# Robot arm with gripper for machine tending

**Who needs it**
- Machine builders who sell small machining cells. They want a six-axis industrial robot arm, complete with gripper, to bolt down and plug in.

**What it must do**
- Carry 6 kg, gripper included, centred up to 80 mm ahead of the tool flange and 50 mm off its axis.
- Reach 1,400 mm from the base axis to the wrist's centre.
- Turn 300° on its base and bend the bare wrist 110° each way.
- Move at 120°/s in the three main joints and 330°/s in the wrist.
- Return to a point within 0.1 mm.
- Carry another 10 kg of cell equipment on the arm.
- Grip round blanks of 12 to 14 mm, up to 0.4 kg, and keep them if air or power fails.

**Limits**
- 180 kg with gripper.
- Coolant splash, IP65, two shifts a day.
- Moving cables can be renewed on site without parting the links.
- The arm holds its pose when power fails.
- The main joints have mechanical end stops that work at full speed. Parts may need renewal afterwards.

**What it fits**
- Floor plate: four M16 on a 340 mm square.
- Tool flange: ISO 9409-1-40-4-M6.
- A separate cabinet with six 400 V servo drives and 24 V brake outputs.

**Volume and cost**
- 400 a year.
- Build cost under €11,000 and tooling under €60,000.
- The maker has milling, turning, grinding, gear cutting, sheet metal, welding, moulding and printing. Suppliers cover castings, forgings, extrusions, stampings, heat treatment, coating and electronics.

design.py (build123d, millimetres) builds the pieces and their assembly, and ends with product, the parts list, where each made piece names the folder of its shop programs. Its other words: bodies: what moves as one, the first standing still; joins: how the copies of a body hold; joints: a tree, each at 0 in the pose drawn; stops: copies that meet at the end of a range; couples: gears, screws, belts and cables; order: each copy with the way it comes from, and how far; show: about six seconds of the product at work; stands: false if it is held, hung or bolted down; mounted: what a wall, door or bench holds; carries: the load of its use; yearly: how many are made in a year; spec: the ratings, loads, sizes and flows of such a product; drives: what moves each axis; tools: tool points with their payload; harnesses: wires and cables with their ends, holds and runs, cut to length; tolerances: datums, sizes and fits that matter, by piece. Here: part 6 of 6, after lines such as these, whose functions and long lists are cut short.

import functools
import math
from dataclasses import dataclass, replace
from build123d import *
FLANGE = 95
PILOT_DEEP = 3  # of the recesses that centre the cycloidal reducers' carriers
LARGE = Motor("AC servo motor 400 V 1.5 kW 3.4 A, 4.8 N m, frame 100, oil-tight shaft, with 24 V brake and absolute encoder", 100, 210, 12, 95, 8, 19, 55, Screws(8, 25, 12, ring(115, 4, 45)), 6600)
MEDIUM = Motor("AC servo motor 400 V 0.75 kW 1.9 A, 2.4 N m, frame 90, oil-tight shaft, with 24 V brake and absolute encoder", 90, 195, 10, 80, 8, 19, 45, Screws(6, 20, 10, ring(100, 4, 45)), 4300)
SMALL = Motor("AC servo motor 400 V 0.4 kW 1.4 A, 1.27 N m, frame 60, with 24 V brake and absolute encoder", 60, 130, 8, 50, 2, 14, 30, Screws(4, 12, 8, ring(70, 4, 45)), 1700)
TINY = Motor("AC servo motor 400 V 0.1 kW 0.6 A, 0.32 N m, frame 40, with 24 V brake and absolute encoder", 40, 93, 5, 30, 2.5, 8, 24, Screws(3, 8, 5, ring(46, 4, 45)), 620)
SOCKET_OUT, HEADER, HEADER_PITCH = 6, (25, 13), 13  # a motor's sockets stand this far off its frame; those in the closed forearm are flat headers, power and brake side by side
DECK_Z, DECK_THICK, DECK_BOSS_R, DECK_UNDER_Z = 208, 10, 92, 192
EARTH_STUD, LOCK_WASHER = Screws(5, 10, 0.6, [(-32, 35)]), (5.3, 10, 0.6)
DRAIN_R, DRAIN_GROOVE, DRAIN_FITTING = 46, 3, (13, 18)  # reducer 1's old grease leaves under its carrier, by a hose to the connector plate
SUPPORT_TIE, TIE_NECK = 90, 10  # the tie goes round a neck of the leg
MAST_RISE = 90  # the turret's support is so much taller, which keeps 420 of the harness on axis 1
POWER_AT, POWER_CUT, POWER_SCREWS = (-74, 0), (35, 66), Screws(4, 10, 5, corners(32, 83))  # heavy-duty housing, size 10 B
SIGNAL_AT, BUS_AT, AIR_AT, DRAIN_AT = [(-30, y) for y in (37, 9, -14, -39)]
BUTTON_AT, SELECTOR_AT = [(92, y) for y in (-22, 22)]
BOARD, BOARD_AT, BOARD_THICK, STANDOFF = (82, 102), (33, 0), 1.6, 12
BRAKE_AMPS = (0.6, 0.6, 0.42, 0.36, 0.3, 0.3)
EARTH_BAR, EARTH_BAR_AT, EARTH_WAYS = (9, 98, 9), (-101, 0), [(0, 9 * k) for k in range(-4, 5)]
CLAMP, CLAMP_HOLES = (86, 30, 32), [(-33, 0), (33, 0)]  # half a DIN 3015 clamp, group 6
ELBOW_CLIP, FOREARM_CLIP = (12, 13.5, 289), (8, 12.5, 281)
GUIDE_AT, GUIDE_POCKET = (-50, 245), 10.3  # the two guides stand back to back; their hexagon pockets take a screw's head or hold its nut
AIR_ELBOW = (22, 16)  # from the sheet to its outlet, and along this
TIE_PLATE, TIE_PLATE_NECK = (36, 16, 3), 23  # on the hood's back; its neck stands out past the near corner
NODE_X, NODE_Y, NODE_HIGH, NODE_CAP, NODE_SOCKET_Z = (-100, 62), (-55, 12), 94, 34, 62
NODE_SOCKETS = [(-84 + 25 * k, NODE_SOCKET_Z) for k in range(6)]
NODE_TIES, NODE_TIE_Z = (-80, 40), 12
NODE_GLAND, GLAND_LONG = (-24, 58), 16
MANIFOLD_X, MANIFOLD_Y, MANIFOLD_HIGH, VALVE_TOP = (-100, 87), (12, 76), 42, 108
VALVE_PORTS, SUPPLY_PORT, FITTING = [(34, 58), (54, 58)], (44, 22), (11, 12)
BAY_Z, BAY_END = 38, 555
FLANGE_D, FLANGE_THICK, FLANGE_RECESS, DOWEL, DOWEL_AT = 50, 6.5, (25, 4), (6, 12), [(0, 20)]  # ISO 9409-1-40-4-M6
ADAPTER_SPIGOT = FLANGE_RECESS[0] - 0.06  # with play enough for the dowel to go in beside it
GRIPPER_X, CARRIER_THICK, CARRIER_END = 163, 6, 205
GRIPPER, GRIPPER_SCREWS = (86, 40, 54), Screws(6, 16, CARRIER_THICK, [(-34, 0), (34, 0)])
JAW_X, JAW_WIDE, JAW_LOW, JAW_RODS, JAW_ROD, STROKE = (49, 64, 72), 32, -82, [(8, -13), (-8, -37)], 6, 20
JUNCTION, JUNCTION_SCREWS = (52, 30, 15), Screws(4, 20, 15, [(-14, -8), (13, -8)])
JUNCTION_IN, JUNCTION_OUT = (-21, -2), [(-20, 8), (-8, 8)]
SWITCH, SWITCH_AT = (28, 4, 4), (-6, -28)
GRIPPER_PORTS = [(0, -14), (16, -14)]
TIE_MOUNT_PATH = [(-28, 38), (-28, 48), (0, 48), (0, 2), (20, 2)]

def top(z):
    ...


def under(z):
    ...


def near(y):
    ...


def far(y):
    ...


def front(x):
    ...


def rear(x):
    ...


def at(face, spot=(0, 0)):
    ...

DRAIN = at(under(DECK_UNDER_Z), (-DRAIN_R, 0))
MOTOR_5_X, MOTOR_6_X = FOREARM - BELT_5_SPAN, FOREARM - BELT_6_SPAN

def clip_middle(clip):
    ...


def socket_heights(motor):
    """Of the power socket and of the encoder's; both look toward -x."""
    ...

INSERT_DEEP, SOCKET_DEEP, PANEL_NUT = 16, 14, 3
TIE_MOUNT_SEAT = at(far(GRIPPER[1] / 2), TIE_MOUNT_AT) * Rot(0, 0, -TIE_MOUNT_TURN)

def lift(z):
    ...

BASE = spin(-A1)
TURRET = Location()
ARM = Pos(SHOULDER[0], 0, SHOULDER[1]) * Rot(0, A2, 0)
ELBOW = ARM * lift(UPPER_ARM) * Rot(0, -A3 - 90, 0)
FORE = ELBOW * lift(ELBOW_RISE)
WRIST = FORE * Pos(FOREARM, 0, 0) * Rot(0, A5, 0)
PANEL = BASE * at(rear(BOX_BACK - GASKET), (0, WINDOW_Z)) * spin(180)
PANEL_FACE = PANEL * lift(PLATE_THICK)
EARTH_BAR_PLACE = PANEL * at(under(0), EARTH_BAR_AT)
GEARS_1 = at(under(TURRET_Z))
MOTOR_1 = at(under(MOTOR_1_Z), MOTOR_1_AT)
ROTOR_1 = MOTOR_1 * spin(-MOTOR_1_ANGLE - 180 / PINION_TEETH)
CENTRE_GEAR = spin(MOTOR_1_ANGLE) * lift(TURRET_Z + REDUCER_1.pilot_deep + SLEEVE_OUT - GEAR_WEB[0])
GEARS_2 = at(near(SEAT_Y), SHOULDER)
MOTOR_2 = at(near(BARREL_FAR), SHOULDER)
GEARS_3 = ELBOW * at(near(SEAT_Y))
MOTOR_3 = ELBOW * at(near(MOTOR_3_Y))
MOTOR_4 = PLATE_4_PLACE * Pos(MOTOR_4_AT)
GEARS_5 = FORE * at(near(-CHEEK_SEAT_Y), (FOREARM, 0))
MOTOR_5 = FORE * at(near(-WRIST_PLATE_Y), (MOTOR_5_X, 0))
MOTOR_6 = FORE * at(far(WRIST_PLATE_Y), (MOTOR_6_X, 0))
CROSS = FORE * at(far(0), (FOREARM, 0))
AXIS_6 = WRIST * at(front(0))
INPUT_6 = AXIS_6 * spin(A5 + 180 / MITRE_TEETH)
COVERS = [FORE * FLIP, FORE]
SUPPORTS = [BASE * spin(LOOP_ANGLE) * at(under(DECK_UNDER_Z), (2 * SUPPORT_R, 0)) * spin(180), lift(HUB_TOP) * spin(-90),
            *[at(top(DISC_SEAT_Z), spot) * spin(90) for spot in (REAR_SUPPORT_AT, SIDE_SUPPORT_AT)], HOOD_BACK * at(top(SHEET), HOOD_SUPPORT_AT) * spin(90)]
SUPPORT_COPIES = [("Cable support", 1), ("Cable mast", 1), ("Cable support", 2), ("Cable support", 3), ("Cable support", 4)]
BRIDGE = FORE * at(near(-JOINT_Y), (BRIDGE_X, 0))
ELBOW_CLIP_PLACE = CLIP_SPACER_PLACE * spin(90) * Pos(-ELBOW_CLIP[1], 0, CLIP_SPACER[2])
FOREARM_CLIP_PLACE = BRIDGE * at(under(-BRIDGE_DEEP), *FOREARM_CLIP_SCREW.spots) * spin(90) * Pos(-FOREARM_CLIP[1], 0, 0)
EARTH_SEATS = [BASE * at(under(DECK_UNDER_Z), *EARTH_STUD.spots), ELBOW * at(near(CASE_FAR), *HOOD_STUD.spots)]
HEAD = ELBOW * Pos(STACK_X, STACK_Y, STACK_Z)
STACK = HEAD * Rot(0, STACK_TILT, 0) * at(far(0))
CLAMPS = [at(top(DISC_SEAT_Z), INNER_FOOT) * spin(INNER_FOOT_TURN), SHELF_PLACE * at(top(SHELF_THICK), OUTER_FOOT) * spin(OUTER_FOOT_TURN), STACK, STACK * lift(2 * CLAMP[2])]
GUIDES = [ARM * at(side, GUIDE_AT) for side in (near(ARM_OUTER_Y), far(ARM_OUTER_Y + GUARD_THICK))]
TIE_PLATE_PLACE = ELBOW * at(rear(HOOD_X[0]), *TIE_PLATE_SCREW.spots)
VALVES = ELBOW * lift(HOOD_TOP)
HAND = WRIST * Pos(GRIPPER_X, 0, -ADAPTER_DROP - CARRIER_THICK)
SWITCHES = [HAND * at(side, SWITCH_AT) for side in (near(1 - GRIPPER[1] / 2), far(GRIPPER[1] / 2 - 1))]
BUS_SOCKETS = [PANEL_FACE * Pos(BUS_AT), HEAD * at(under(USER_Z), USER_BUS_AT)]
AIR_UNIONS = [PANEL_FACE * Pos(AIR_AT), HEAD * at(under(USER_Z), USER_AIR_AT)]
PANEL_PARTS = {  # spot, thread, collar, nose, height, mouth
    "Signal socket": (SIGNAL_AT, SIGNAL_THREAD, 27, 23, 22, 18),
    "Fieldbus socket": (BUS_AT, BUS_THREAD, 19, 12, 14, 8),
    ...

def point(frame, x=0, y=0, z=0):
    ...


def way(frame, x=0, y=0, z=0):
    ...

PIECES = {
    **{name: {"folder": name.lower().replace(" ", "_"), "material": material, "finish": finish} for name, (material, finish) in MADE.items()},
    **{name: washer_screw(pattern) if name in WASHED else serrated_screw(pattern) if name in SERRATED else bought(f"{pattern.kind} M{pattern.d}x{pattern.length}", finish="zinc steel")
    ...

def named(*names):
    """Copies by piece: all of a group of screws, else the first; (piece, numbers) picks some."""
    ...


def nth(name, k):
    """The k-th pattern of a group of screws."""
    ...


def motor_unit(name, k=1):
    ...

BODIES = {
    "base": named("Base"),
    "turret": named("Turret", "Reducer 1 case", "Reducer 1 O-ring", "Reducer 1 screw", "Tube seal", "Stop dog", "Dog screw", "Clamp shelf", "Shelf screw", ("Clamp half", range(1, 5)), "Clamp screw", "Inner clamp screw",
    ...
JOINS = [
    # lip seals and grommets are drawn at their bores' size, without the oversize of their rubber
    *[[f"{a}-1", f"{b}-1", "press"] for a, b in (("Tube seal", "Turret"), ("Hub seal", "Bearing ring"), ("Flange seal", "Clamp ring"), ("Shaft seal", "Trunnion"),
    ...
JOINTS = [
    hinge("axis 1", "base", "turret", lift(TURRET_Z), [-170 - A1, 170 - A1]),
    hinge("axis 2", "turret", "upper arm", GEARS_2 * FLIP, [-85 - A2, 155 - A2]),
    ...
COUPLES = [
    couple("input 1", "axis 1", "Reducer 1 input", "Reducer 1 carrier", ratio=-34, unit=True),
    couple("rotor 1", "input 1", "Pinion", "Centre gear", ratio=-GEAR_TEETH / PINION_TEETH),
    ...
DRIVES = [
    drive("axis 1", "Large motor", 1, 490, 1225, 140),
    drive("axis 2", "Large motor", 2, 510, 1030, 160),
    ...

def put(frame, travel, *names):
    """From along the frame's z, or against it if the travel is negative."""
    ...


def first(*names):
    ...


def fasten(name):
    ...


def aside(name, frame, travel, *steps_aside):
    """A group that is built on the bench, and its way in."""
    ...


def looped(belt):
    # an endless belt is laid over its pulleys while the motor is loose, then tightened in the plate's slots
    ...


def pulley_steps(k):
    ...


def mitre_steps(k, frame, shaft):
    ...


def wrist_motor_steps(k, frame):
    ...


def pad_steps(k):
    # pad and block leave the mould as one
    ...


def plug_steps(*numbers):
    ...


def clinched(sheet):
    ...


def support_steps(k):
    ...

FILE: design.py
def cycloid_steps(k, frame, face_ring, *more, parts=("case", "carrier")):
    name = f"Reducer {k}"
    return [*aside(name.lower(), frame, 110, first(*[f"{name} {part}" for part in parts]), put(frame, -40, f"{name} O-ring"), put(frame, 5, face_ring), *more), fasten(f"{name} screw")]


def keyed_motor(name, k, key, frame):
    return [first(*motor_unit(name, k)), put(frame, 60, (f"{name} O-ring", k)), put(frame * at(front(0)), 10, ("Motor key", key))]


NEAR_SIDE, AHEAD = at(near(0)), ELBOW * at(front(0))
ORDER = [
    first("Base"), *aside("base's stop", BASE, 30, first("Base block"), put(BASE, 20, "Base pad")), fasten("Base pad screw"),
    *aside("turret", TURRET, 120,
           first("Turret"), *cycloid_steps(1, GEARS_1, "Deck O-ring", put(CENTRE_GEAR, 20, "Centre gear"), fasten("Centre gear screw"), parts=("case", "carrier", "input")),
           put(TURRET, 20, "Tube seal"), *plug_steps(1), put(TURRET, -70, "Stop dog"), fasten("Dog screw")),
    fasten("Deck screw"), *aside("tube", BASE, -170, first("Cable tube"), put(BASE, 160, "Tube O-ring")), fasten("Tube screw"), *support_steps(1),
    put(BASE, -20, "Drain fitting"), put(BASE, -20, "Earth lock washer"), fasten(("Earth stud", 1)),
    put(TURRET, 20, "Tube grommet"), *support_steps(2), *support_steps(3), *support_steps(4),
    *pad_steps(1), put(TURRET, 40, "Back buffer"),
    put(TURRET, 20, "Clamp shelf"), fasten("Shelf screw"), put(TURRET, 20, ("Clamp half", (1, 3))),
    *cycloid_steps(2, GEARS_2, ("Arm O-ring", 1)),
    *aside("motor 2", MOTOR_2, -120, *keyed_motor("Large motor", 2, 2, MOTOR_2), put(MOTOR_2, 60, "Reducer 2 input"), put(MOTOR_2, 70, ("Input gear screw", 1))),
    fasten(nth("Large motor screw", 2)), *plug_steps(2, 3),
    *aside("motor 1", MOTOR_1, -90, *keyed_motor("Large motor", 1, 1, ROTOR_1), put(MOTOR_1, 60, "Pinion"), put(MOTOR_1, 10, "Pinion washer"), fasten("Pinion screw")), fasten(nth("Large motor screw", 1)),
    *aside("upper arm", NEAR_SIDE, 40, first("Upper arm"), *pad_steps(2), *plug_steps(4, 5), put(NEAR_SIDE, -15, ("Link dowel", (1, 2)))), fasten("Shoulder screw M12"), fasten("Shoulder screw M8"),
    *aside("elbow", NEAR_SIDE, -60,
           first("Elbow housing"), *plug_steps(6), put(AHEAD, -20, "Gauge seat cap"), *cycloid_steps(3, GEARS_3, ("Arm O-ring", 2)),
           *aside("motor 3", MOTOR_3, -140, *keyed_motor("Motor 3", 1, 3, MOTOR_3), put(MOTOR_3, 50, "Reducer 3 input"), put(MOTOR_3, 100, ("Input gear screw", 2))), fasten("Motor 3 screw"),
           put(AHEAD, 100, "Reducer 4 case", "Reducer 4 output", "Reducer 4 input"), fasten("Reducer 4 screw"), put(AHEAD, -40, "Hollow pulley"), fasten("Hollow pulley screw"),
           put(AHEAD, 30, "Hub spacer"), put(AHEAD, 30, "Hub bearing inner", "Hub bearing outer"),
           *aside("bearing ring", AHEAD, 20, first("Bearing ring"), put(AHEAD, 20, "Hub seal")), fasten("Bearing ring screw"),
           *aside("hub", AHEAD, 130, first("Forearm hub"), put(AHEAD, -20, "Cable liner"), put(AHEAD, 40, "Liner grommet"), put(AHEAD, 15, ("Link dowel", 3))), fasten("Hub screw"),
           *aside("motor 4", AHEAD, -50,
                  first(*motor_unit("Motor 4")), put(MOTOR_4 * at(front(0)), 6, "Motor 4 key"), put(AHEAD, 40, "Motor 4 pulley"),
                  put(MOTOR_4 * at(front(0)), 30, "Motor 4 set screw"), put(AHEAD, 40, "Motor 4 plate"), fasten("Motor 4 screw"), looped("Belt 4")),
           fasten("Motor 4 plate screw"), put(AHEAD, -20, "Belt guard"), fasten("Belt guard screw")),
    fasten("Elbow screw M10"), fasten("Elbow screw M6"),
    *aside("forearm", AHEAD, 40,
           first("Forearm"), put(AXIS_6, 100, "Wrist body"),
           *aside("reducer 5", GEARS_5, 40, first("Reducer 5 case", "Reducer 5 output", "Reducer 5 input"), *pulley_steps(2)), fasten(nth("Cheek screw", 1)), fasten("Wrist body screw"),
           *aside("trunnion", CROSS, 60, first("Trunnion"), put(CROSS, 20, "Shaft seal"), put(CROSS, -10, "Trunnion O-ring"), *mitre_steps(1, CROSS, "Cross shaft"), *pulley_steps(4)), fasten("Trunnion screw"),
           put(CROSS, 40, "Support bearing inner", "Support bearing outer"), put(CROSS, 40, "Support cap"), fasten(nth("Cheek screw", 2)),
           *aside("input 6", AXIS_6, 60,
                  first("Bearing cartridge"), *mitre_steps(2, INPUT_6, "Input shaft"), put(INPUT_6 * at(front(0)), 3, "Wave generator key"), put(AXIS_6, 20, "Wave generator"),
                  put(AXIS_6, 5, "Wave generator washer"), fasten("Wave generator screw")),
           put(AXIS_6, 15, "Circular spline"), fasten("Spline screw"), put(AXIS_6, 15, "Wrist nose"),
           *aside("output 6", AXIS_6, 45,
                  first("Tool flange"), put(AXIS_6, -10, ("Cup dowel", (1, 2))), *aside("clamp ring", AXIS_6, -20, first("Clamp ring"), put(AXIS_6, 10, "Flange seal")),
                  put(AXIS_6, -15, "Roller bearing inner", "Roller bearing outer"), put(AXIS_6, -10, "Clamp disc"), put(AXIS_6, -10, "Flexspline"), fasten("Cup screw")),
           fasten("Nose screw"), *plug_steps(7, 8), *wrist_motor_steps(1, MOTOR_5), *wrist_motor_steps(2, MOTOR_6),
           *aside("wire bridge", BRIDGE, 80, *clinched("Wire bridge")), fasten("Bridge screw")),
    *[{"put": named(("Forearm screw", copies)), "path": [way(FORE, x=25), way(FORE, z=side * 20)]} for copies, side in (((1, 2, 3), 1), ((4, 5, 6), -1))],
    *aside("guard", NEAR_SIDE, 90, first("Arm guard"), *[put(GUIDES[k // 2], 20, ("Guide half", k + 1)) for k in range(4)], fasten("Guide screw"), put(NEAR_SIDE, -15, ("Clamp nut", (1, 2)))),
    fasten("Guard screw"),
    *aside("hood", ELBOW, 120,
           *clinched("Hood back"), put(SUPPORTS[4], 30, SUPPORT_COPIES[4]), fasten("Hood support screw"), put(SUPPORTS[4], 12, ("Support nut", (1, 2))),
           put(AHEAD, -10, "Tie plate"), fasten("Tie plate screw"),
           *aside("hood's shell", ELBOW, 120, *clinched("Motor hood"), put(ELBOW * Rot(0, 135, 0), 15, "Edge strip")), fasten(nth("Hood lid screw", 1)), fasten(nth("Hood lid screw", 3)),
           put(ELBOW, 20, "Fieldbus node", "Valve block"), fasten("Valve screw"), put(ELBOW, -12, ("Valve nut", range(1, 5)))),
    fasten("Hood far screw"), put(EARTH_SEATS[1], 10, ("Earth lock washer", 2)), fasten(("Earth stud", 2)),
    *aside("bracket", NEAR_SIDE, 20, *clinched("Conduit bracket")), fasten("Bracket screw"), *[put(ELBOW, 40, ("Clamp half", k)) for k in range(5, 9)],
    *aside("sockets", NEAR_SIDE, 20, first("Socket angle"), put(HEAD, -30, ("Fieldbus socket", 2), "Air elbow"), put(HEAD, 20, ("Panel nut M16", 2), ("Panel nut M14", 2))),
    fasten("Stack screw"), put(STACK, 20, ("Stack washer", (1, 2))), put(STACK, 17, ("Stack nut", (1, 2))),
    put(AHEAD, 10, "Clip spacer"), put(AHEAD, 10, "Elbow clip", "Elbow clip liner"), fasten("Elbow clip screw"),
    put(FOREARM_CLIP_PLACE, 60, "Forearm clip", "Forearm clip liner"), fasten("Forearm clip screw"),
    *aside("stay", NEAR_SIDE, 45, *clinched("Conduit stay"), put(AHEAD, 10, "Stay angle"), fasten(("Stay screw", (1, 2))), put(AHEAD, -10, "Socket cap"), fasten("Cap chain screw")),
    fasten("Hood near screw"), fasten(("Stay screw", (3, 4))),
    put(PANEL, 10, "Plate gasket"),
    *aside("connector plate", PANEL, 60,
           first("Connector plate"), put(PANEL, 30, "Power socket", *PANEL_PARTS, "Battery box"), fasten("Power socket screw"), fasten("Battery box screw"),
           put(PANEL, -20, "Panel nut M20", ("Panel nut M16", (1, 3)), "Panel nut M14", ("Panel nut M16 fine", (1, 2)), "Earth bar"), fasten("Earth bar screw"),
           put(PANEL, -10, ("Standoff", range(1, 5))), fasten("Standoff screw"), put(PANEL, -10, "Base board"), fasten("Board screw")),
    fasten("Plate screw"),
    put(TURRET, 30, ("Clamp half", (2, 4))), fasten("Clamp screw"), fasten("Inner clamp screw"),
    *aside("hoop", NEAR_SIDE, 130, first("Conduit hoop"), put(NEAR_SIDE, -10, ("Hoop foot", (1, 2)))), fasten("Hoop screw"),
    *aside("hood's floor", ELBOW, -30, *clinched("Hood floor")), fasten(nth("Hood lid screw", 2)), fasten(nth("Hood lid screw", 4)),
    *[step for k, side in enumerate(COVERS, 1) for step in (put(side * at(far(0)), 30, ("Cover gasket", k)), put(side * at(far(0)), 30, ("Forearm cover", k)), fasten(nth("Cover screw", k)))],
    *aside("adapter", AXIS_6, 20, first("Tool adapter"), put(AXIS_6, -15, "Tool dowel"), put(HAND, -20, "Gripper plate"), fasten("Gripper plate screw")), fasten("Tool screw"),
    *aside("gripper", HAND, -20,
           first("Gripper body", ("Gripper jaw", (1, 2)), "Gripper pinion", ("Gripper switch", (1, 2))), put(HAND, -20, "Part stop"), fasten("Part stop screw"),
           put(HAND * TIE_MOUNT_SEAT, 10, "Tie mount"), fasten("Tie mount screw"),
           *[step for k in (1, 2) for step in (*aside(f"finger {k}", HAND, -40, first(("Finger arm", k)), put(HAND, -10, ("Finger", k)), fasten(nth("Finger screw", k))), fasten(nth("Finger arm screw", k)))]),
    fasten("Gripper screw"), put(HAND, 20, "Junction box"), fasten("Junction screw"),
]


# The wiring. The cabinet holds the six drives, the supplies and the two-channel stop circuit, which cuts the drives and lets the brakes close.
#   400 V from drives 1 to 6 (3.4, 3.4, 1.9, 1.4, 0.6, 0.6 A, three times that for a second): power socket, U V W, to each motor's power plug
#   earth: from the power socket to the earth bar, and from one terminal each to the base's stud, to the hood's stud and to every power plug (0.08 ohm to the furthest)
#   24 V from the drives' brake outputs (0.3 to 0.6 A each): power socket, J3, a blocking diode, J4, to the same plugs
#   24 V, 0.6 A, to free one brake by hand, live only under the cabinet's service key: power socket, J3, fuse, J5, button, selector, J5, J4
#   5 V, 0.5 A, and a data pair for each encoder: signal socket, J1, J11 to J16, one screened cable a motor; 3.6 V from the battery on J2 keeps their counts
#   the encoder cables' screens: from each encoder's case to pin 6 on the board, and through two standoffs to the connector plate
#   24 V, 0.5 A, fieldbus and air: from the connector plate to the elbow's bracket, and on to the valve terminal, which feeds the gripper and its switches
# The arm's harness is renewed whole. Its plugs pass the tube and the conduits. Those of the wrist motors (13.6 across corners at most) pass the liner one behind the other,
# so that branch is unplugged and drawn back to renew belt 4 or reducer 4.
# Outside the castings it lies in closed sleeves. In axes 1 and 4 the sleeves are wide, and greased between the holds, so each cable twists on its own.
# Over the 420 and 460 mm that lie on those axes this is 405 and 455 degrees a metre, of the 430 and 550 that it bears.
AXES = range(1, 7)
SERVOS = dict(zip(AXES, (  # place, motor, piece, copy, wire, amps, power plug, encoder plug
    (MOTOR_1, LARGE, "Large motor", 1, "AWG18", 3.4, "M23 6", "M17 6"), (MOTOR_2, LARGE, "Large motor", 2, "AWG18", 3.4, "M23 6", "M17 6"),
    (MOTOR_3, MEDIUM, "Motor 3", 1, "AWG20", 1.9, "M23 6", "M17 6"), (MOTOR_4, SMALL, "Motor 4", 1, "AWG22", 1.4, "M17 6", "M12 8"),
    (MOTOR_5, TINY, "Wrist motor", 1, "AWG24", 0.6, "Mini-Fit 2x2", "JST GH 6"), (MOTOR_6, TINY, "Wrist motor", 2, "AWG24", 0.6, "Mini-Fit 2x2", "JST GH 6"))))
POWER_PINS = {  # U, V, W, earth, the brake's plus and minus
    "M23 6": (1, 2, 6, "PE", 4, 5),  # the standard insert: its third place is the leading earth contact, bonded to the shell
    "M17 6": (1, 2, 3, "PE", 4, 5),
    "Mini-Fit 2x2": (1, 2, 3, 4, 1, 2),  # the brake has a plug of its own
}
PTFE_WIRES = {"AWG18": (0.85, 1.7), "AWG20": (0.5, 1.4), "AWG22": (0.34, 1.2), "AWG24": (0.21, 1)}  # mm2, across
BY_NUMBER = "numbered sleeves, and leads that reach only their own socket"
CONDUIT_COVER = "conduit 36"


def end(copy, by, place, **more):
    """A plug or terminal that leaves along the place's z."""
    return {"on": copy, "by": by, "at": point(place), "out": way(place, z=1), "row": way(place, x=1), **more}


def header(ref, **more):
    return {"board": "Base board-1", "ref": ref, **more}


def hold(place, along, **how):
    return {**how, "at": point(place), "along": way(place, *along)}


def led(frame, *points):
    return [point(frame, *p) for p in points]


def run(*via, **how):
    return {"via": list(via), **how}


def motor_ends(k):
    frame, motor, piece, copy, _, _, *plugs = SERVOS[k]
    (power_z, encoder_z), beside = socket_heights(motor), HEADER_PITCH / 2 if motor == TINY else 0
    sockets = [("power", "stator", plugs[0], (beside, power_z)), ("encoder", "encoder", plugs[1], (0, encoder_z))]
    if motor == TINY:
        sockets.append(("brake", "stator", "Mini-Fit 2x1", (-beside, power_z)))
    return {f"{kind} {k}": end(f"{piece} {part}-{copy}", plug, frame * at(rear(-motor.frame / 2 - SOCKET_OUT), spot), keyed=BY_NUMBER) for kind, part, plug, spot in sockets}


def twisted(size, start, finish, cores):
    """A pair or triple of PTFE wires, laid up for torsion, without a jacket."""
    mm2, d = PTFE_WIRES[size]
    return {"kind": f"{len(cores)}x{mm2} PTFE 600 V robot cable, twisted", "d": round(d + d / math.sin(math.pi / len(cores)), 1), "from": start, "to": finish, "cores": cores}


def motor_cables(k):
    size, amps, plug = SERVOS[k][4:7]
    *poles, _, plus, minus = map(str, POWER_PINS[plug])
    phases = [[f"{phase}{k}", f"{phase}{k}", pin, colour, amps] for pin, phase, colour in zip(poles, "UVW", ("brown", "black", "grey"))]
    brake = [[net, str(source), pin, colour, BRAKE_AMPS[k - 1]] for net, source, pin, colour in ((f"BK{k}", k, plus, "red"), ("0V", k + 6, minus, "blue"))]
    return [twisted(size, "drives", f"power {k}", phases), twisted("AWG24", "brakes", f"brake {k}" if SERVOS[k][1] == TINY else f"power {k}", brake)]


def earth_wire(k, finish):
    return ["PE", f"earth.{k}", finish, "AWG18 PTFE flex 600 V green-yellow"]


def encoder_cable(k):
    cores = zip(("+5V", "GND", f"DA{k}", f"DB{k}", "VBAT", "SCREEN"), ("red", "black", "white", "blue", "orange", "screen"), (0.08, 0.08, 0.02, 0.02, 0.001, 0))
    return {"kind": "5x0.08 screened robot cable, twisted pairs", "d": 3.6, "from": f"input {k}", "to": f"encoder {k}", "cores": [[net, str(pin), str(pin), colour, amps] for pin, (net, colour, amps) in enumerate(cores, 1)]}


def terminals(copy, by, place, names, columns, pitch):
    """A field of pins on the back of a socket."""
    rows = math.ceil(len(names) / columns)
    return end(copy, by, place, pins={name: point(place, pitch * (k % columns - (columns - 1) / 2), pitch * (k // columns - (rows - 1) / 2)) for k, name in enumerate(names)})


def hose(colour, start, finish, d=6):
    return {"kind": f"PU hose {d}x{d - 2} {colour}", "d": d, "from": start, "to": finish}


def sensor_cable(d, start, finish, k):
    # an M8 plug numbers the black core's pin 4
    cores = [["+24V", "1", "1", "brown", 0.02], ["0V bus", "3", "3", "blue", 0.02], [f"JAW{k}", "2", "2", "black", 0.01]]
    return {"kind": "3x0.14 flex cable white", "d": d, "from": start, "to": finish, "cores": cores}


def behind(socket):
    return socket * at(under(-SOCKET_DEEP))


def panel_link(name, source, ref, nets, wire, *via, **how):
    wires = [[net, f"panel.{k}", f"board.{k}", f"{wire} {colour}", amps] for k, (net, colour, amps) in enumerate(nets, 1)]
    return {"name": name, "after": "Board screw-1", "ends": {"panel": source, "board": header(ref)}, "runs": [run("panel", *via, "board", **how)], "wires": wires}


def earth_way(k):
    return EARTH_BAR_PLACE * at(top(EARTH_BAR[2]), EARTH_WAYS[k])


def numbers(count):
    return [str(k + 1) for k in range(count)]


INSERT = PANEL_FACE * at(under(-INSERT_DEEP), POWER_AT)
# the lug lies between the stud's head and its lock washer, which are drawn touching
EARTH_LUG = {"on": "Earth stud-1", "by": "ring M5", "at": point(BASE, *EARTH_STUD.spots[0], DECK_UNDER_Z - EARTH_STUD.grip), "out": way(BASE, y=1), "row": way(BASE, z=-1)}
HOOD_LUG = {"on": "Earth stud-2", "by": "ring M5", "at": point(EARTH_SEATS[1], z=EARTH_STUD.grip), "out": way(ELBOW, x=-1), "row": way(ELBOW, y=-1)}
BUS_CORES = [["SCREEN", "1", "1", "screen", 0], ["+24V", "2", "2", "red", 0.5], ["0V bus", "3", "3", "black", 0.5], ["CAN_H", "4", "4", "white", 0.05], ["CAN_L", "5", "5", "blue", 0.05]]

X, Y, Z = (1, 0, 0), (0, 1, 0), (0, 0, 1)
HARNESSES = [
    panel_link("Brake link", terminals("Power socket-1", "spring", INSERT * Pos(0, -22), numbers(8), 4, 5), "J3",
               [*[(f"DRIVE{k}", "red", BRAKE_AMPS[k - 1]) for k in AXES], ("+24V", "orange", 0.6), ("0V", "blue", 2.6)], "AWG20", 130, *led(PANEL, (-57, 28, -48), (-2, 38, -52))),
    panel_link("Signal link", terminals("Signal socket-1", "solder", behind(PANEL_FACE * Pos(SIGNAL_AT)), numbers(16), 4, 3.5), "J1",
               [*[(f"DA{k}", "white", 0.02) for k in AXES], *2 * [("+5V", "red", 0.25)], *[(f"DB{k}", "blue", 0.02) for k in AXES], *2 * [("GND", "black", 0.25)]], "AWG26", 145, *led(PANEL, (-2, 0, -60)), cover="twisted"),
    {"name": "Button link", "after": "Board screw-1",
     "ends": {"board": header("J5"), "button": end("Brake button-1", "solder", behind(PANEL_FACE * Pos(BUTTON_AT)), pitch=6),
              "selector": terminals("Brake selector-1", "solder", behind(PANEL_FACE * Pos(SELECTOR_AT)), "123456C", 3, 4)},
     "holds": {"fork": hold(PANEL * Pos(74, 0, -58), X)}, "runs": [["board", 44, "fork"], ["fork", 60, "selector"], ["fork", 60, "button"]],
     "wires": [["FREE", "board.7", "button.1", "AWG24 orange", 0.6], ["PRESSED", "button.2", "selector.C", "AWG24 orange", 0.6],
               *[[f"BK{k}", f"selector.{k}", f"board.{k}", "AWG24 red", BRAKE_AMPS[k - 1]] for k in AXES]]},
    panel_link("Battery leads", end("Battery box-1", "lead", PANEL * at(under(-1), BOARD_AT), pitch=2), "J2", [("CELL", "red", 0.001), ("GND", "black", 0.001)], "AWG26", 95,
               *led(PANEL, (18, 0, -7), (-8, 0, -7), (-14, 0, -18), (-8, 0, -32))),
    {"name": "Earth link", "after": "Board screw-1", "ends": {"socket": end("Power socket-1", "ferrule", INSERT * Pos(13, 28)), "bar": end("Earth bar-1", "ferrule", earth_way(8))},
     "runs": [["socket", 75, "bar"]], "wires": [["PE", "socket", "bar", "AWG14 flex green-yellow"]]},
    {"name": "Earth bond", "after": "Earth stud-1", "ends": {"bar": end("Earth bar-1", "ferrule", earth_way(0)), "stud": EARTH_LUG},
     "runs": [["bar", 290, *led(BASE, (-185, 100, 120), (-125, 100, 100), (-60, 102, 130), (-33, 75, 176)), "stud"]], "wires": [["PE", "bar", "stud", "AWG14 flex green-yellow"]]},
    {"name": "Grease drain", "after": "Earth stud-1",
     "ends": {"deck": end("Drain fitting-1", "fitting", BASE * DRAIN * lift(DRAIN_FITTING[1])), "plate": end("Drain union-1", "fitting", behind(PANEL_FACE * Pos(DRAIN_AT)))},
     "runs": [["deck", 300, *led(BASE, (-60, 15, 110), (-110, 60, 55), (-180, 45, 55)), "plate"]], "cables": [hose("black", "deck", "plate", 8)]},
    {"name": "Arm", "after": "Bracket screw-1",
     "ends": {"drives": terminals("Power socket-1", "spring", INSERT * Pos(0, 12), [f"{pole}{k}" for k in AXES for pole in "UVW"], 3, 6),
              "earth": end("Earth bar-1", "ferrule", EARTH_BAR_PLACE * lift(EARTH_BAR[2]), pins={str(k): point(earth_way(k)) for k in range(1, 8)}), "hood stud": HOOD_LUG,
              "brakes": header("J4"), **{f"input {k}": header(f"J1{k}", keyed=BY_NUMBER) for k in AXES},
              "bus 1": end("Fieldbus socket-1", "M12 5", behind(BUS_SOCKETS[0])), "bus 2": end("Fieldbus socket-2", "M12 5", behind(BUS_SOCKETS[1])),
              "air 1": end("Air union-1", "fitting", behind(AIR_UNIONS[0])), "air 2": end("Air elbow-1", "fitting", behind(AIR_UNIONS[1])),
              **{name: plug for k in AXES for name, plug in motor_ends(k).items()}},
     "holds": {"fan": hold(BASE * Pos(-120, 2, 60), (0.95, 0, -0.3)),
               **{name: hold(SUPPORTS[k] * Pos(x, 0, SUPPORT_TIE + rise), Z, tie=named(SUPPORT_COPIES[k])[0])
                  for k, (name, x, rise) in enumerate((("base", 1, 0), ("turret", 1, MAST_RISE), ("rear", 4, 0), ("side", 4, 0), ("hood", 6, 0)))},
               **{name: hold(clamp * lift(CLAMP[2]), Y, by=f"Clamp half-{2 * k + 2}") for k, (name, clamp) in enumerate(zip(("inner foot", "outer foot", "outer head"), CLAMPS))},
               "inner head": hold(CLAMPS[3] * Pos(0, 3 - CLAMP[1] / 2, CLAMP[2]), Y, by="Clamp half-8"),
               "elbow": hold(ELBOW_CLIP_PLACE * lift(clip_middle(ELBOW_CLIP)), Y, by="Elbow clip liner-1"),
               "forearm": hold(FOREARM_CLIP_PLACE * lift(clip_middle(FOREARM_CLIP)), Y, by="Forearm clip liner-1"),
               **{name: hold(FORE * Pos(MOTOR_6_X - 15, side * 8, side * (BAY_Z - 2.5)), X, by="tape", on="Forearm-1") for name, side in (("roof", 1), ("floor", -1))}},
     "runs": [["earth", 185, "fan"], ["drives", 145, "fan"], ["brakes", 148, "fan"], ["bus 1", 110, "fan"], ["air 1", 135, "fan"], *[[f"input {k}", long, "fan"] for k, long in zip(AXES, (115, 120, 140, 116, 130, 135))],
              run("fan", 322, *led(BASE, (-72, -18, 45), (-60, -70, 55), (-62, -100, 100), (-45, -104, 146), (-5, -98, 150)), "base", cover="ties"),
              run("base", 620, *led(BASE, (14, -78, 50), (8, -47, 37), (3, -15, 50), (0, 0, 100), (0, 0, 190)), "turret", cover="sleeve"),
              run("turret", 280, *led(TURRET, (-25, 5, 562), (-90, 25, 545), (-125, 70, 490)), "power 1", cover="sleeve"),
              ["turret", 235, *led(TURRET, (-10, 14, 574), (-62, 50, 586), (-104, 84, 558)), "encoder 1"],
              run("turret", 345, *led(TURRET, (-18, 14, 556), (-45, 42, 520), (-55, 62, 450), (-52, 112, 428), (-25, 158, 444)), "power 2", cover="sleeve"),
              ["turret", 430, *led(TURRET, (-24, 12, 560), (-58, 40, 520), (-68, 62, 445), (-68, 135, 420), (-30, 212, 442)), "encoder 2"],
              run("turret", 355, *led(TURRET, (-25, -6, 570), (-80, -20, 570), (-126, -38, 495)), "rear", cover="sleeve"),
              run("turret", 440, *led(TURRET, (-22, 8, 572), (-66, 28, 540), (-82, 55, 450), (-74, 105, 402), (-40, 150, 402), (-5, 163, 392)), "side", cover="sleeve"),
              run("side", 100, "inner foot", cover="sleeve"),
              run("rear", 215, *led(TURRET, (-142, -66, 302), (-150, -120, 286), (-164, -170, 298)), "outer foot", cover="sleeve"),
              run("inner foot", 1650, *led(TURRET, (-130, 195, 305), (-205, 165, 332), (-236, 60, 360), (-186, -56, 342), (-91, -138, 303), (-11, -175, 291), (72, -196, 312), (124, -198, 381), (108, -184, 465)),
                  *led(ARM, (-18, -167, 128), (GUIDE_AT[0], -157, 225), (GUIDE_AT[0], -157, 265), (-56, -156, 390), (-41, -158, 523), (8, -161, 647)), "inner head", cover=CONDUIT_COVER),
              run("outer foot", 1470, *led(TURRET, (-182, -296, 297), (-140, -365, 274), (-69, -403, 252), (18, -405, 248), (95, -377, 274), (141, -327, 329), (139, -277, 399), (96, -242, 466)),
                  *led(ARM, (-29, -226, 137), (GUIDE_AT[0], -223, 225), (GUIDE_AT[0], -223, 265), (-68, -223, 400), (-50, -224, 530), (6, -225, 648)), "outer head", cover=CONDUIT_COVER),
              ["outer head", 124, *led(HEAD, (8, 5, 42)), "bus 2"], ["outer head", 162, *led(HEAD, (-8, 5, 40)), "air 2"],
              run("inner head", 135, *led(ELBOW, (-12, -138, 186), (-24, -114, 157)), "elbow", cover="sleeve"),
              run("elbow", 355, *led(ELBOW, (-36, -48, 128), (-60, -20, 114), (-85, 30, 85), (-130, 110, 45), (-150, 160, 12)), "power 3", cover="sleeve"),
              ["elbow", 415, *led(ELBOW, (-34, -46, 127), (-56, -16, 112), (-80, 40, 85), (-140, 140, 55), (-150, 210, 14)), "encoder 3"],
              run("elbow", 200, *led(ELBOW, (-28, -45, 124), (-34, 0, 110), (-56, 60, 112), (-58, 88, 114)), "hood stud", cover="sleeve"),
              run("elbow", 75, *led(ELBOW, (-36, -54, 140), (-56, -54, 158)), "power 4", cover="sleeve"), ["elbow", 120, *led(ELBOW, (-42, -52, 137), (-80, -55, 146)), "encoder 4"],
              run("elbow", 265, *led(ELBOW, (-40, -50, 135), (-75, -40, 135), (-135, -50, 140), (-176, -30, 135)), "hood", cover="sleeve"),
              run("hood", 480, *led(FORE, (0, 0, 0), (110, 0, 0)), "forearm", cover="sleeve"),
              ["forearm", 67, "power 6"], ["forearm", 67, "brake 6"], ["forearm", 85, "encoder 6"],
              ["forearm", 96, "roof"], ["roof", 85, *led(FORE, (468, 14, 28)), "power 5"], ["roof", 92, *led(FORE, (468, 14, 26)), "brake 5"],
              ["forearm", 96, "floor", 123, *led(FORE, (462, -8, -30), (478, 4, -16), (484, 27, -2)), "encoder 5"]],
     "wires": [*[earth_wire(k, f"power {k}.{POWER_PINS[SERVOS[k][6]][3]}") for k in AXES], earth_wire(7, "hood stud")],
     "cables": [*[cable for k in AXES for cable in (*motor_cables(k), encoder_cable(k))],
                {"kind": "4x0.25 screened robot cable, twisted pairs", "d": 4.6, "from": "bus 1", "to": "bus 2", "cores": BUS_CORES}, hose("black", "air 1", "air 2")]},
    {"name": "Valve lines",
     "ends": {"bus": end("Fieldbus socket-2", "M12 5", BUS_SOCKETS[1] * lift(PANEL_PARTS["Fieldbus socket"][4]), exit=way(HEAD, x=-1), row=way(HEAD, y=1)),
              "air": end("Air elbow-1", "fitting", AIR_UNIONS[1] * at(rear(-AIR_ELBOW[1]), (0, AIR_ELBOW[0]))),
              "node": end("Fieldbus node-1", "mould", VALVES * at(rear(NODE_X[0] - GLAND_LONG), NODE_GLAND)),
              "valves": end("Valve block-1", "fitting", VALVES * at(rear(MANIFOLD_X[0] - FITTING[1]), SUPPLY_PORT))},
     "holds": {"meet": hold(ELBOW * Pos(-114, -237, 97), (-0.68, 0.56, 0.46)), "part": hold(ELBOW * Pos(-157, -200, 122), (-0.62, 0.62, 0.48)),
               "corner": hold(TIE_PLATE_PLACE * Pos(-TIE_PLATE_NECK, 3, TIE_PLATE[2] + 5.5), X, tie="Tie plate-1"),
               "hose corner": hold(TIE_PLATE_PLACE * Pos(-TIE_PLATE_NECK, -6, TIE_PLATE[2] + 4), (-0.9, 0, 0.4), tie="Tie plate-1")},
     "runs": [["bus", 126, "meet"], ["air", 87, "meet"], run("meet", 63, "part", cover="white ties"),
              ["part", 160, "corner", 215, *led(ELBOW, (-216, -10, 192), (-214, 12, 220), (-196, 5, 248), (-157, -18, 264)), "node"],
              ["part", 215, *led(ELBOW, (-214, -172, 156), (-240, -138, 178), (-234, -105, 189)), "hose corner", 270, *led(ELBOW, (-210, 40, 195), (-200, 88, 213), (-155, 62, 226)), "valves"]],
     "cables": [{"kind": "DeviceNet cable violet", "d": 10, "from": "bus", "to": "node", "amps": 0.5}, hose("blue", "air", "valves")]},
    {"name": "Gripper lines",
     "ends": {**{f"valve {k}": end("Valve block-1", "fitting", VALVES * at(front(MANIFOLD_X[1] + FITTING[1]), port)) for k, port in enumerate(VALVE_PORTS, 1)},
              **{f"port {k}": end("Gripper body-1", "fitting", HAND * at(far(GRIPPER[1] / 2 + FITTING[1]), port)) for k, port in enumerate(GRIPPER_PORTS, 1)},
              **{f"input {k}": end("Fieldbus node-1", "M8 3", VALVES * at(near(NODE_Y[0] - 3), spot), exit=way(VALVES, -0.6, 0, -0.8), keyed=BY_NUMBER) for k, spot in enumerate(NODE_SOCKETS[3:5], 1)},
              **{f"box {k}": end("Junction box-1", "screw", HAND * lift(CARRIER_THICK) * at(far(JUNCTION[1] / 2), spot), pitch=1) for k, spot in enumerate(JUNCTION_OUT, 1)}},
     "holds": {"inputs": hold(VALVES * Pos(-60, -86, 24), (-0.93, -0.25, -0.27)), **{f"node {k}": hold(VALVES * Pos(x, NODE_Y[0] - 5, NODE_TIE_Z), X, tie="Fieldbus node-1") for k, x in enumerate(NODE_TIES, 1)},
               "valves": hold(VALVES * Pos(140, 58, 32), (0.55, 0.35, -0.75)), "hand": hold(HAND * TIE_MOUNT_SEAT * Pos(-14, 0, TIE_MOUNT_PATH[1][1] + 9), X, tie="Tie mount-1")},
     "runs": [["valve 1", 60, "valves"], ["valve 2", 55, "valves"], ["port 1", 85, "hand"], ["port 2", 100, "hand"], ["box 1", 110, "hand"], ["box 2", 115, "hand"], ["input 1", 62, "inputs"], ["input 2", 85, "inputs"],
              ["inputs", 140, *led(VALVES, (-108, -98, 14), (-130, -80, 12), (-110, -61, 12)), "node 1", 120, "node 2", 255, *led(VALVES, (85, -60, 12), (112, -58, 40), (106, -25, 88), (110, 20, 84)), "valves"],
              run("valves", 830, *led(TURRET, (-156, 95, 968), (-71, 90, 898), (29, 80, 864), (137, 75, 880), (259, 75, 938)), "hand", cover="clear spiral")],
     "cables": [hose("blue", "valve 1", "port 1"), hose("red", "valve 2", "port 2"), *[sensor_cable(4, f"input {k}", f"box {k}", k) for k in (1, 2)]]},
    *[{"name": f"Switch lead {k}", "cables": [sensor_cable(2.5, "switch", "box", k)],
       "ends": {"switch": end(f"Gripper switch-{k}", "lead", SWITCHES[k - 1] * at(front(SWITCH[0] / 2), (0, SWITCH[2] - 1.5)), pitch=1),
                "box": end("Junction box-1", "screw", HAND * at(top(CARRIER_THICK + JUNCTION[2]), (JUNCTION_IN[0], -side * JUNCTION_IN[1])), pitch=1)},
       "runs": [["switch", 150, *led(HAND, (32, 24 * side, -18), (43, 31 * side, 3), (34, 22 * side, 30), (5, 8 * side, 39)), "box"]]} for k, side in ((1, -1), (2, 1))],
]
# The cup's dowel holes get their size at assembly, through flexspline, clamp disc and tool flange in one; the tool's dowel stands within 0.02 of its register, so that any adapter fits any flange
TOLERANCES = {
    "together": [["Tool flange", "Clamp disc"]],
    **{piece: {"general": "ISO 2768-mK", "datums": [[FLANGE_RECESS[0] / 2 + 2, 0, face], [register / 2, 0, face - PILOT_DEEP / 2]], "features": [{"at": [*DOWEL_AT[0], face + inward], "position": 0.02}]}
       for piece, face, register, inward in (("Tool flange", FLANGE, FLANGE_RECESS[0], -3), ("Tool adapter", 0, ADAPTER_SPIGOT, 3))},
}

product = {
    "name": "Six-axis industrial robot arm, 6 kg, 1400 mm, with pneumatic gripper",
    "yearly": 400,
    "pieces": PIECES,
    "bodies": BODIES,
    "joins": JOINS,
    "joints": JOINTS,
    "couples": COUPLES,
    "stops": [{"joint": f"jaw {k}", "at": end, "between": named(("Gripper jaw", k), "Gripper body")} for k in (1, 2) for end in (0, STROKE)],
    "drives": DRIVES,
    "tools": [{"on": "Tool flange-1", "at": point(WRIST, FLANGE), "payload_kg": 6}],
    "carries": [{"on": ["Motor hood-1"], "newtons": 100}],
    "tolerances": TOLERANCES,
    "harnesses": HARNESSES,
    "order": ORDER,
    "show": [
        {"move": {"axis 1": -35, "axis 2": 62, "axis 3": -5, "axis 4": 0, "axis 5": -67, "axis 6": 0, "jaw 1": STROKE}, "seconds": 1.3},
        {"move": {"axis 2": 76, "axis 3": -4, "axis 5": -80}, "seconds": 0.5},
        {"move": {"jaw 1": 0}, "seconds": 0.4},
        {"move": {"axis 1": 15, "axis 2": 35, "axis 3": 25, "axis 4": 70, "axis 5": 20, "axis 6": -70}, "seconds": 1.2},
        {"move": {"axis 1": 65, "axis 2": 90, "axis 3": 38, "axis 4": 0, "axis 5": -52, "axis 6": 60}, "seconds": 1.2},
        {"move": {"jaw 1": STROKE}, "seconds": 0.4},
        {"move": {"axis 1": 0, "axis 2": 0, "axis 3": 0, "axis 5": 0, "axis 6": 0, "jaw 1": 0}, "seconds": 1.5},
    ],
    "stands": False,
    "mounted": ["Base-1"],
    "spec": {"mates": [["Tool flange-1", "PCD 40"]], "grams": 160000 + 3500},
}
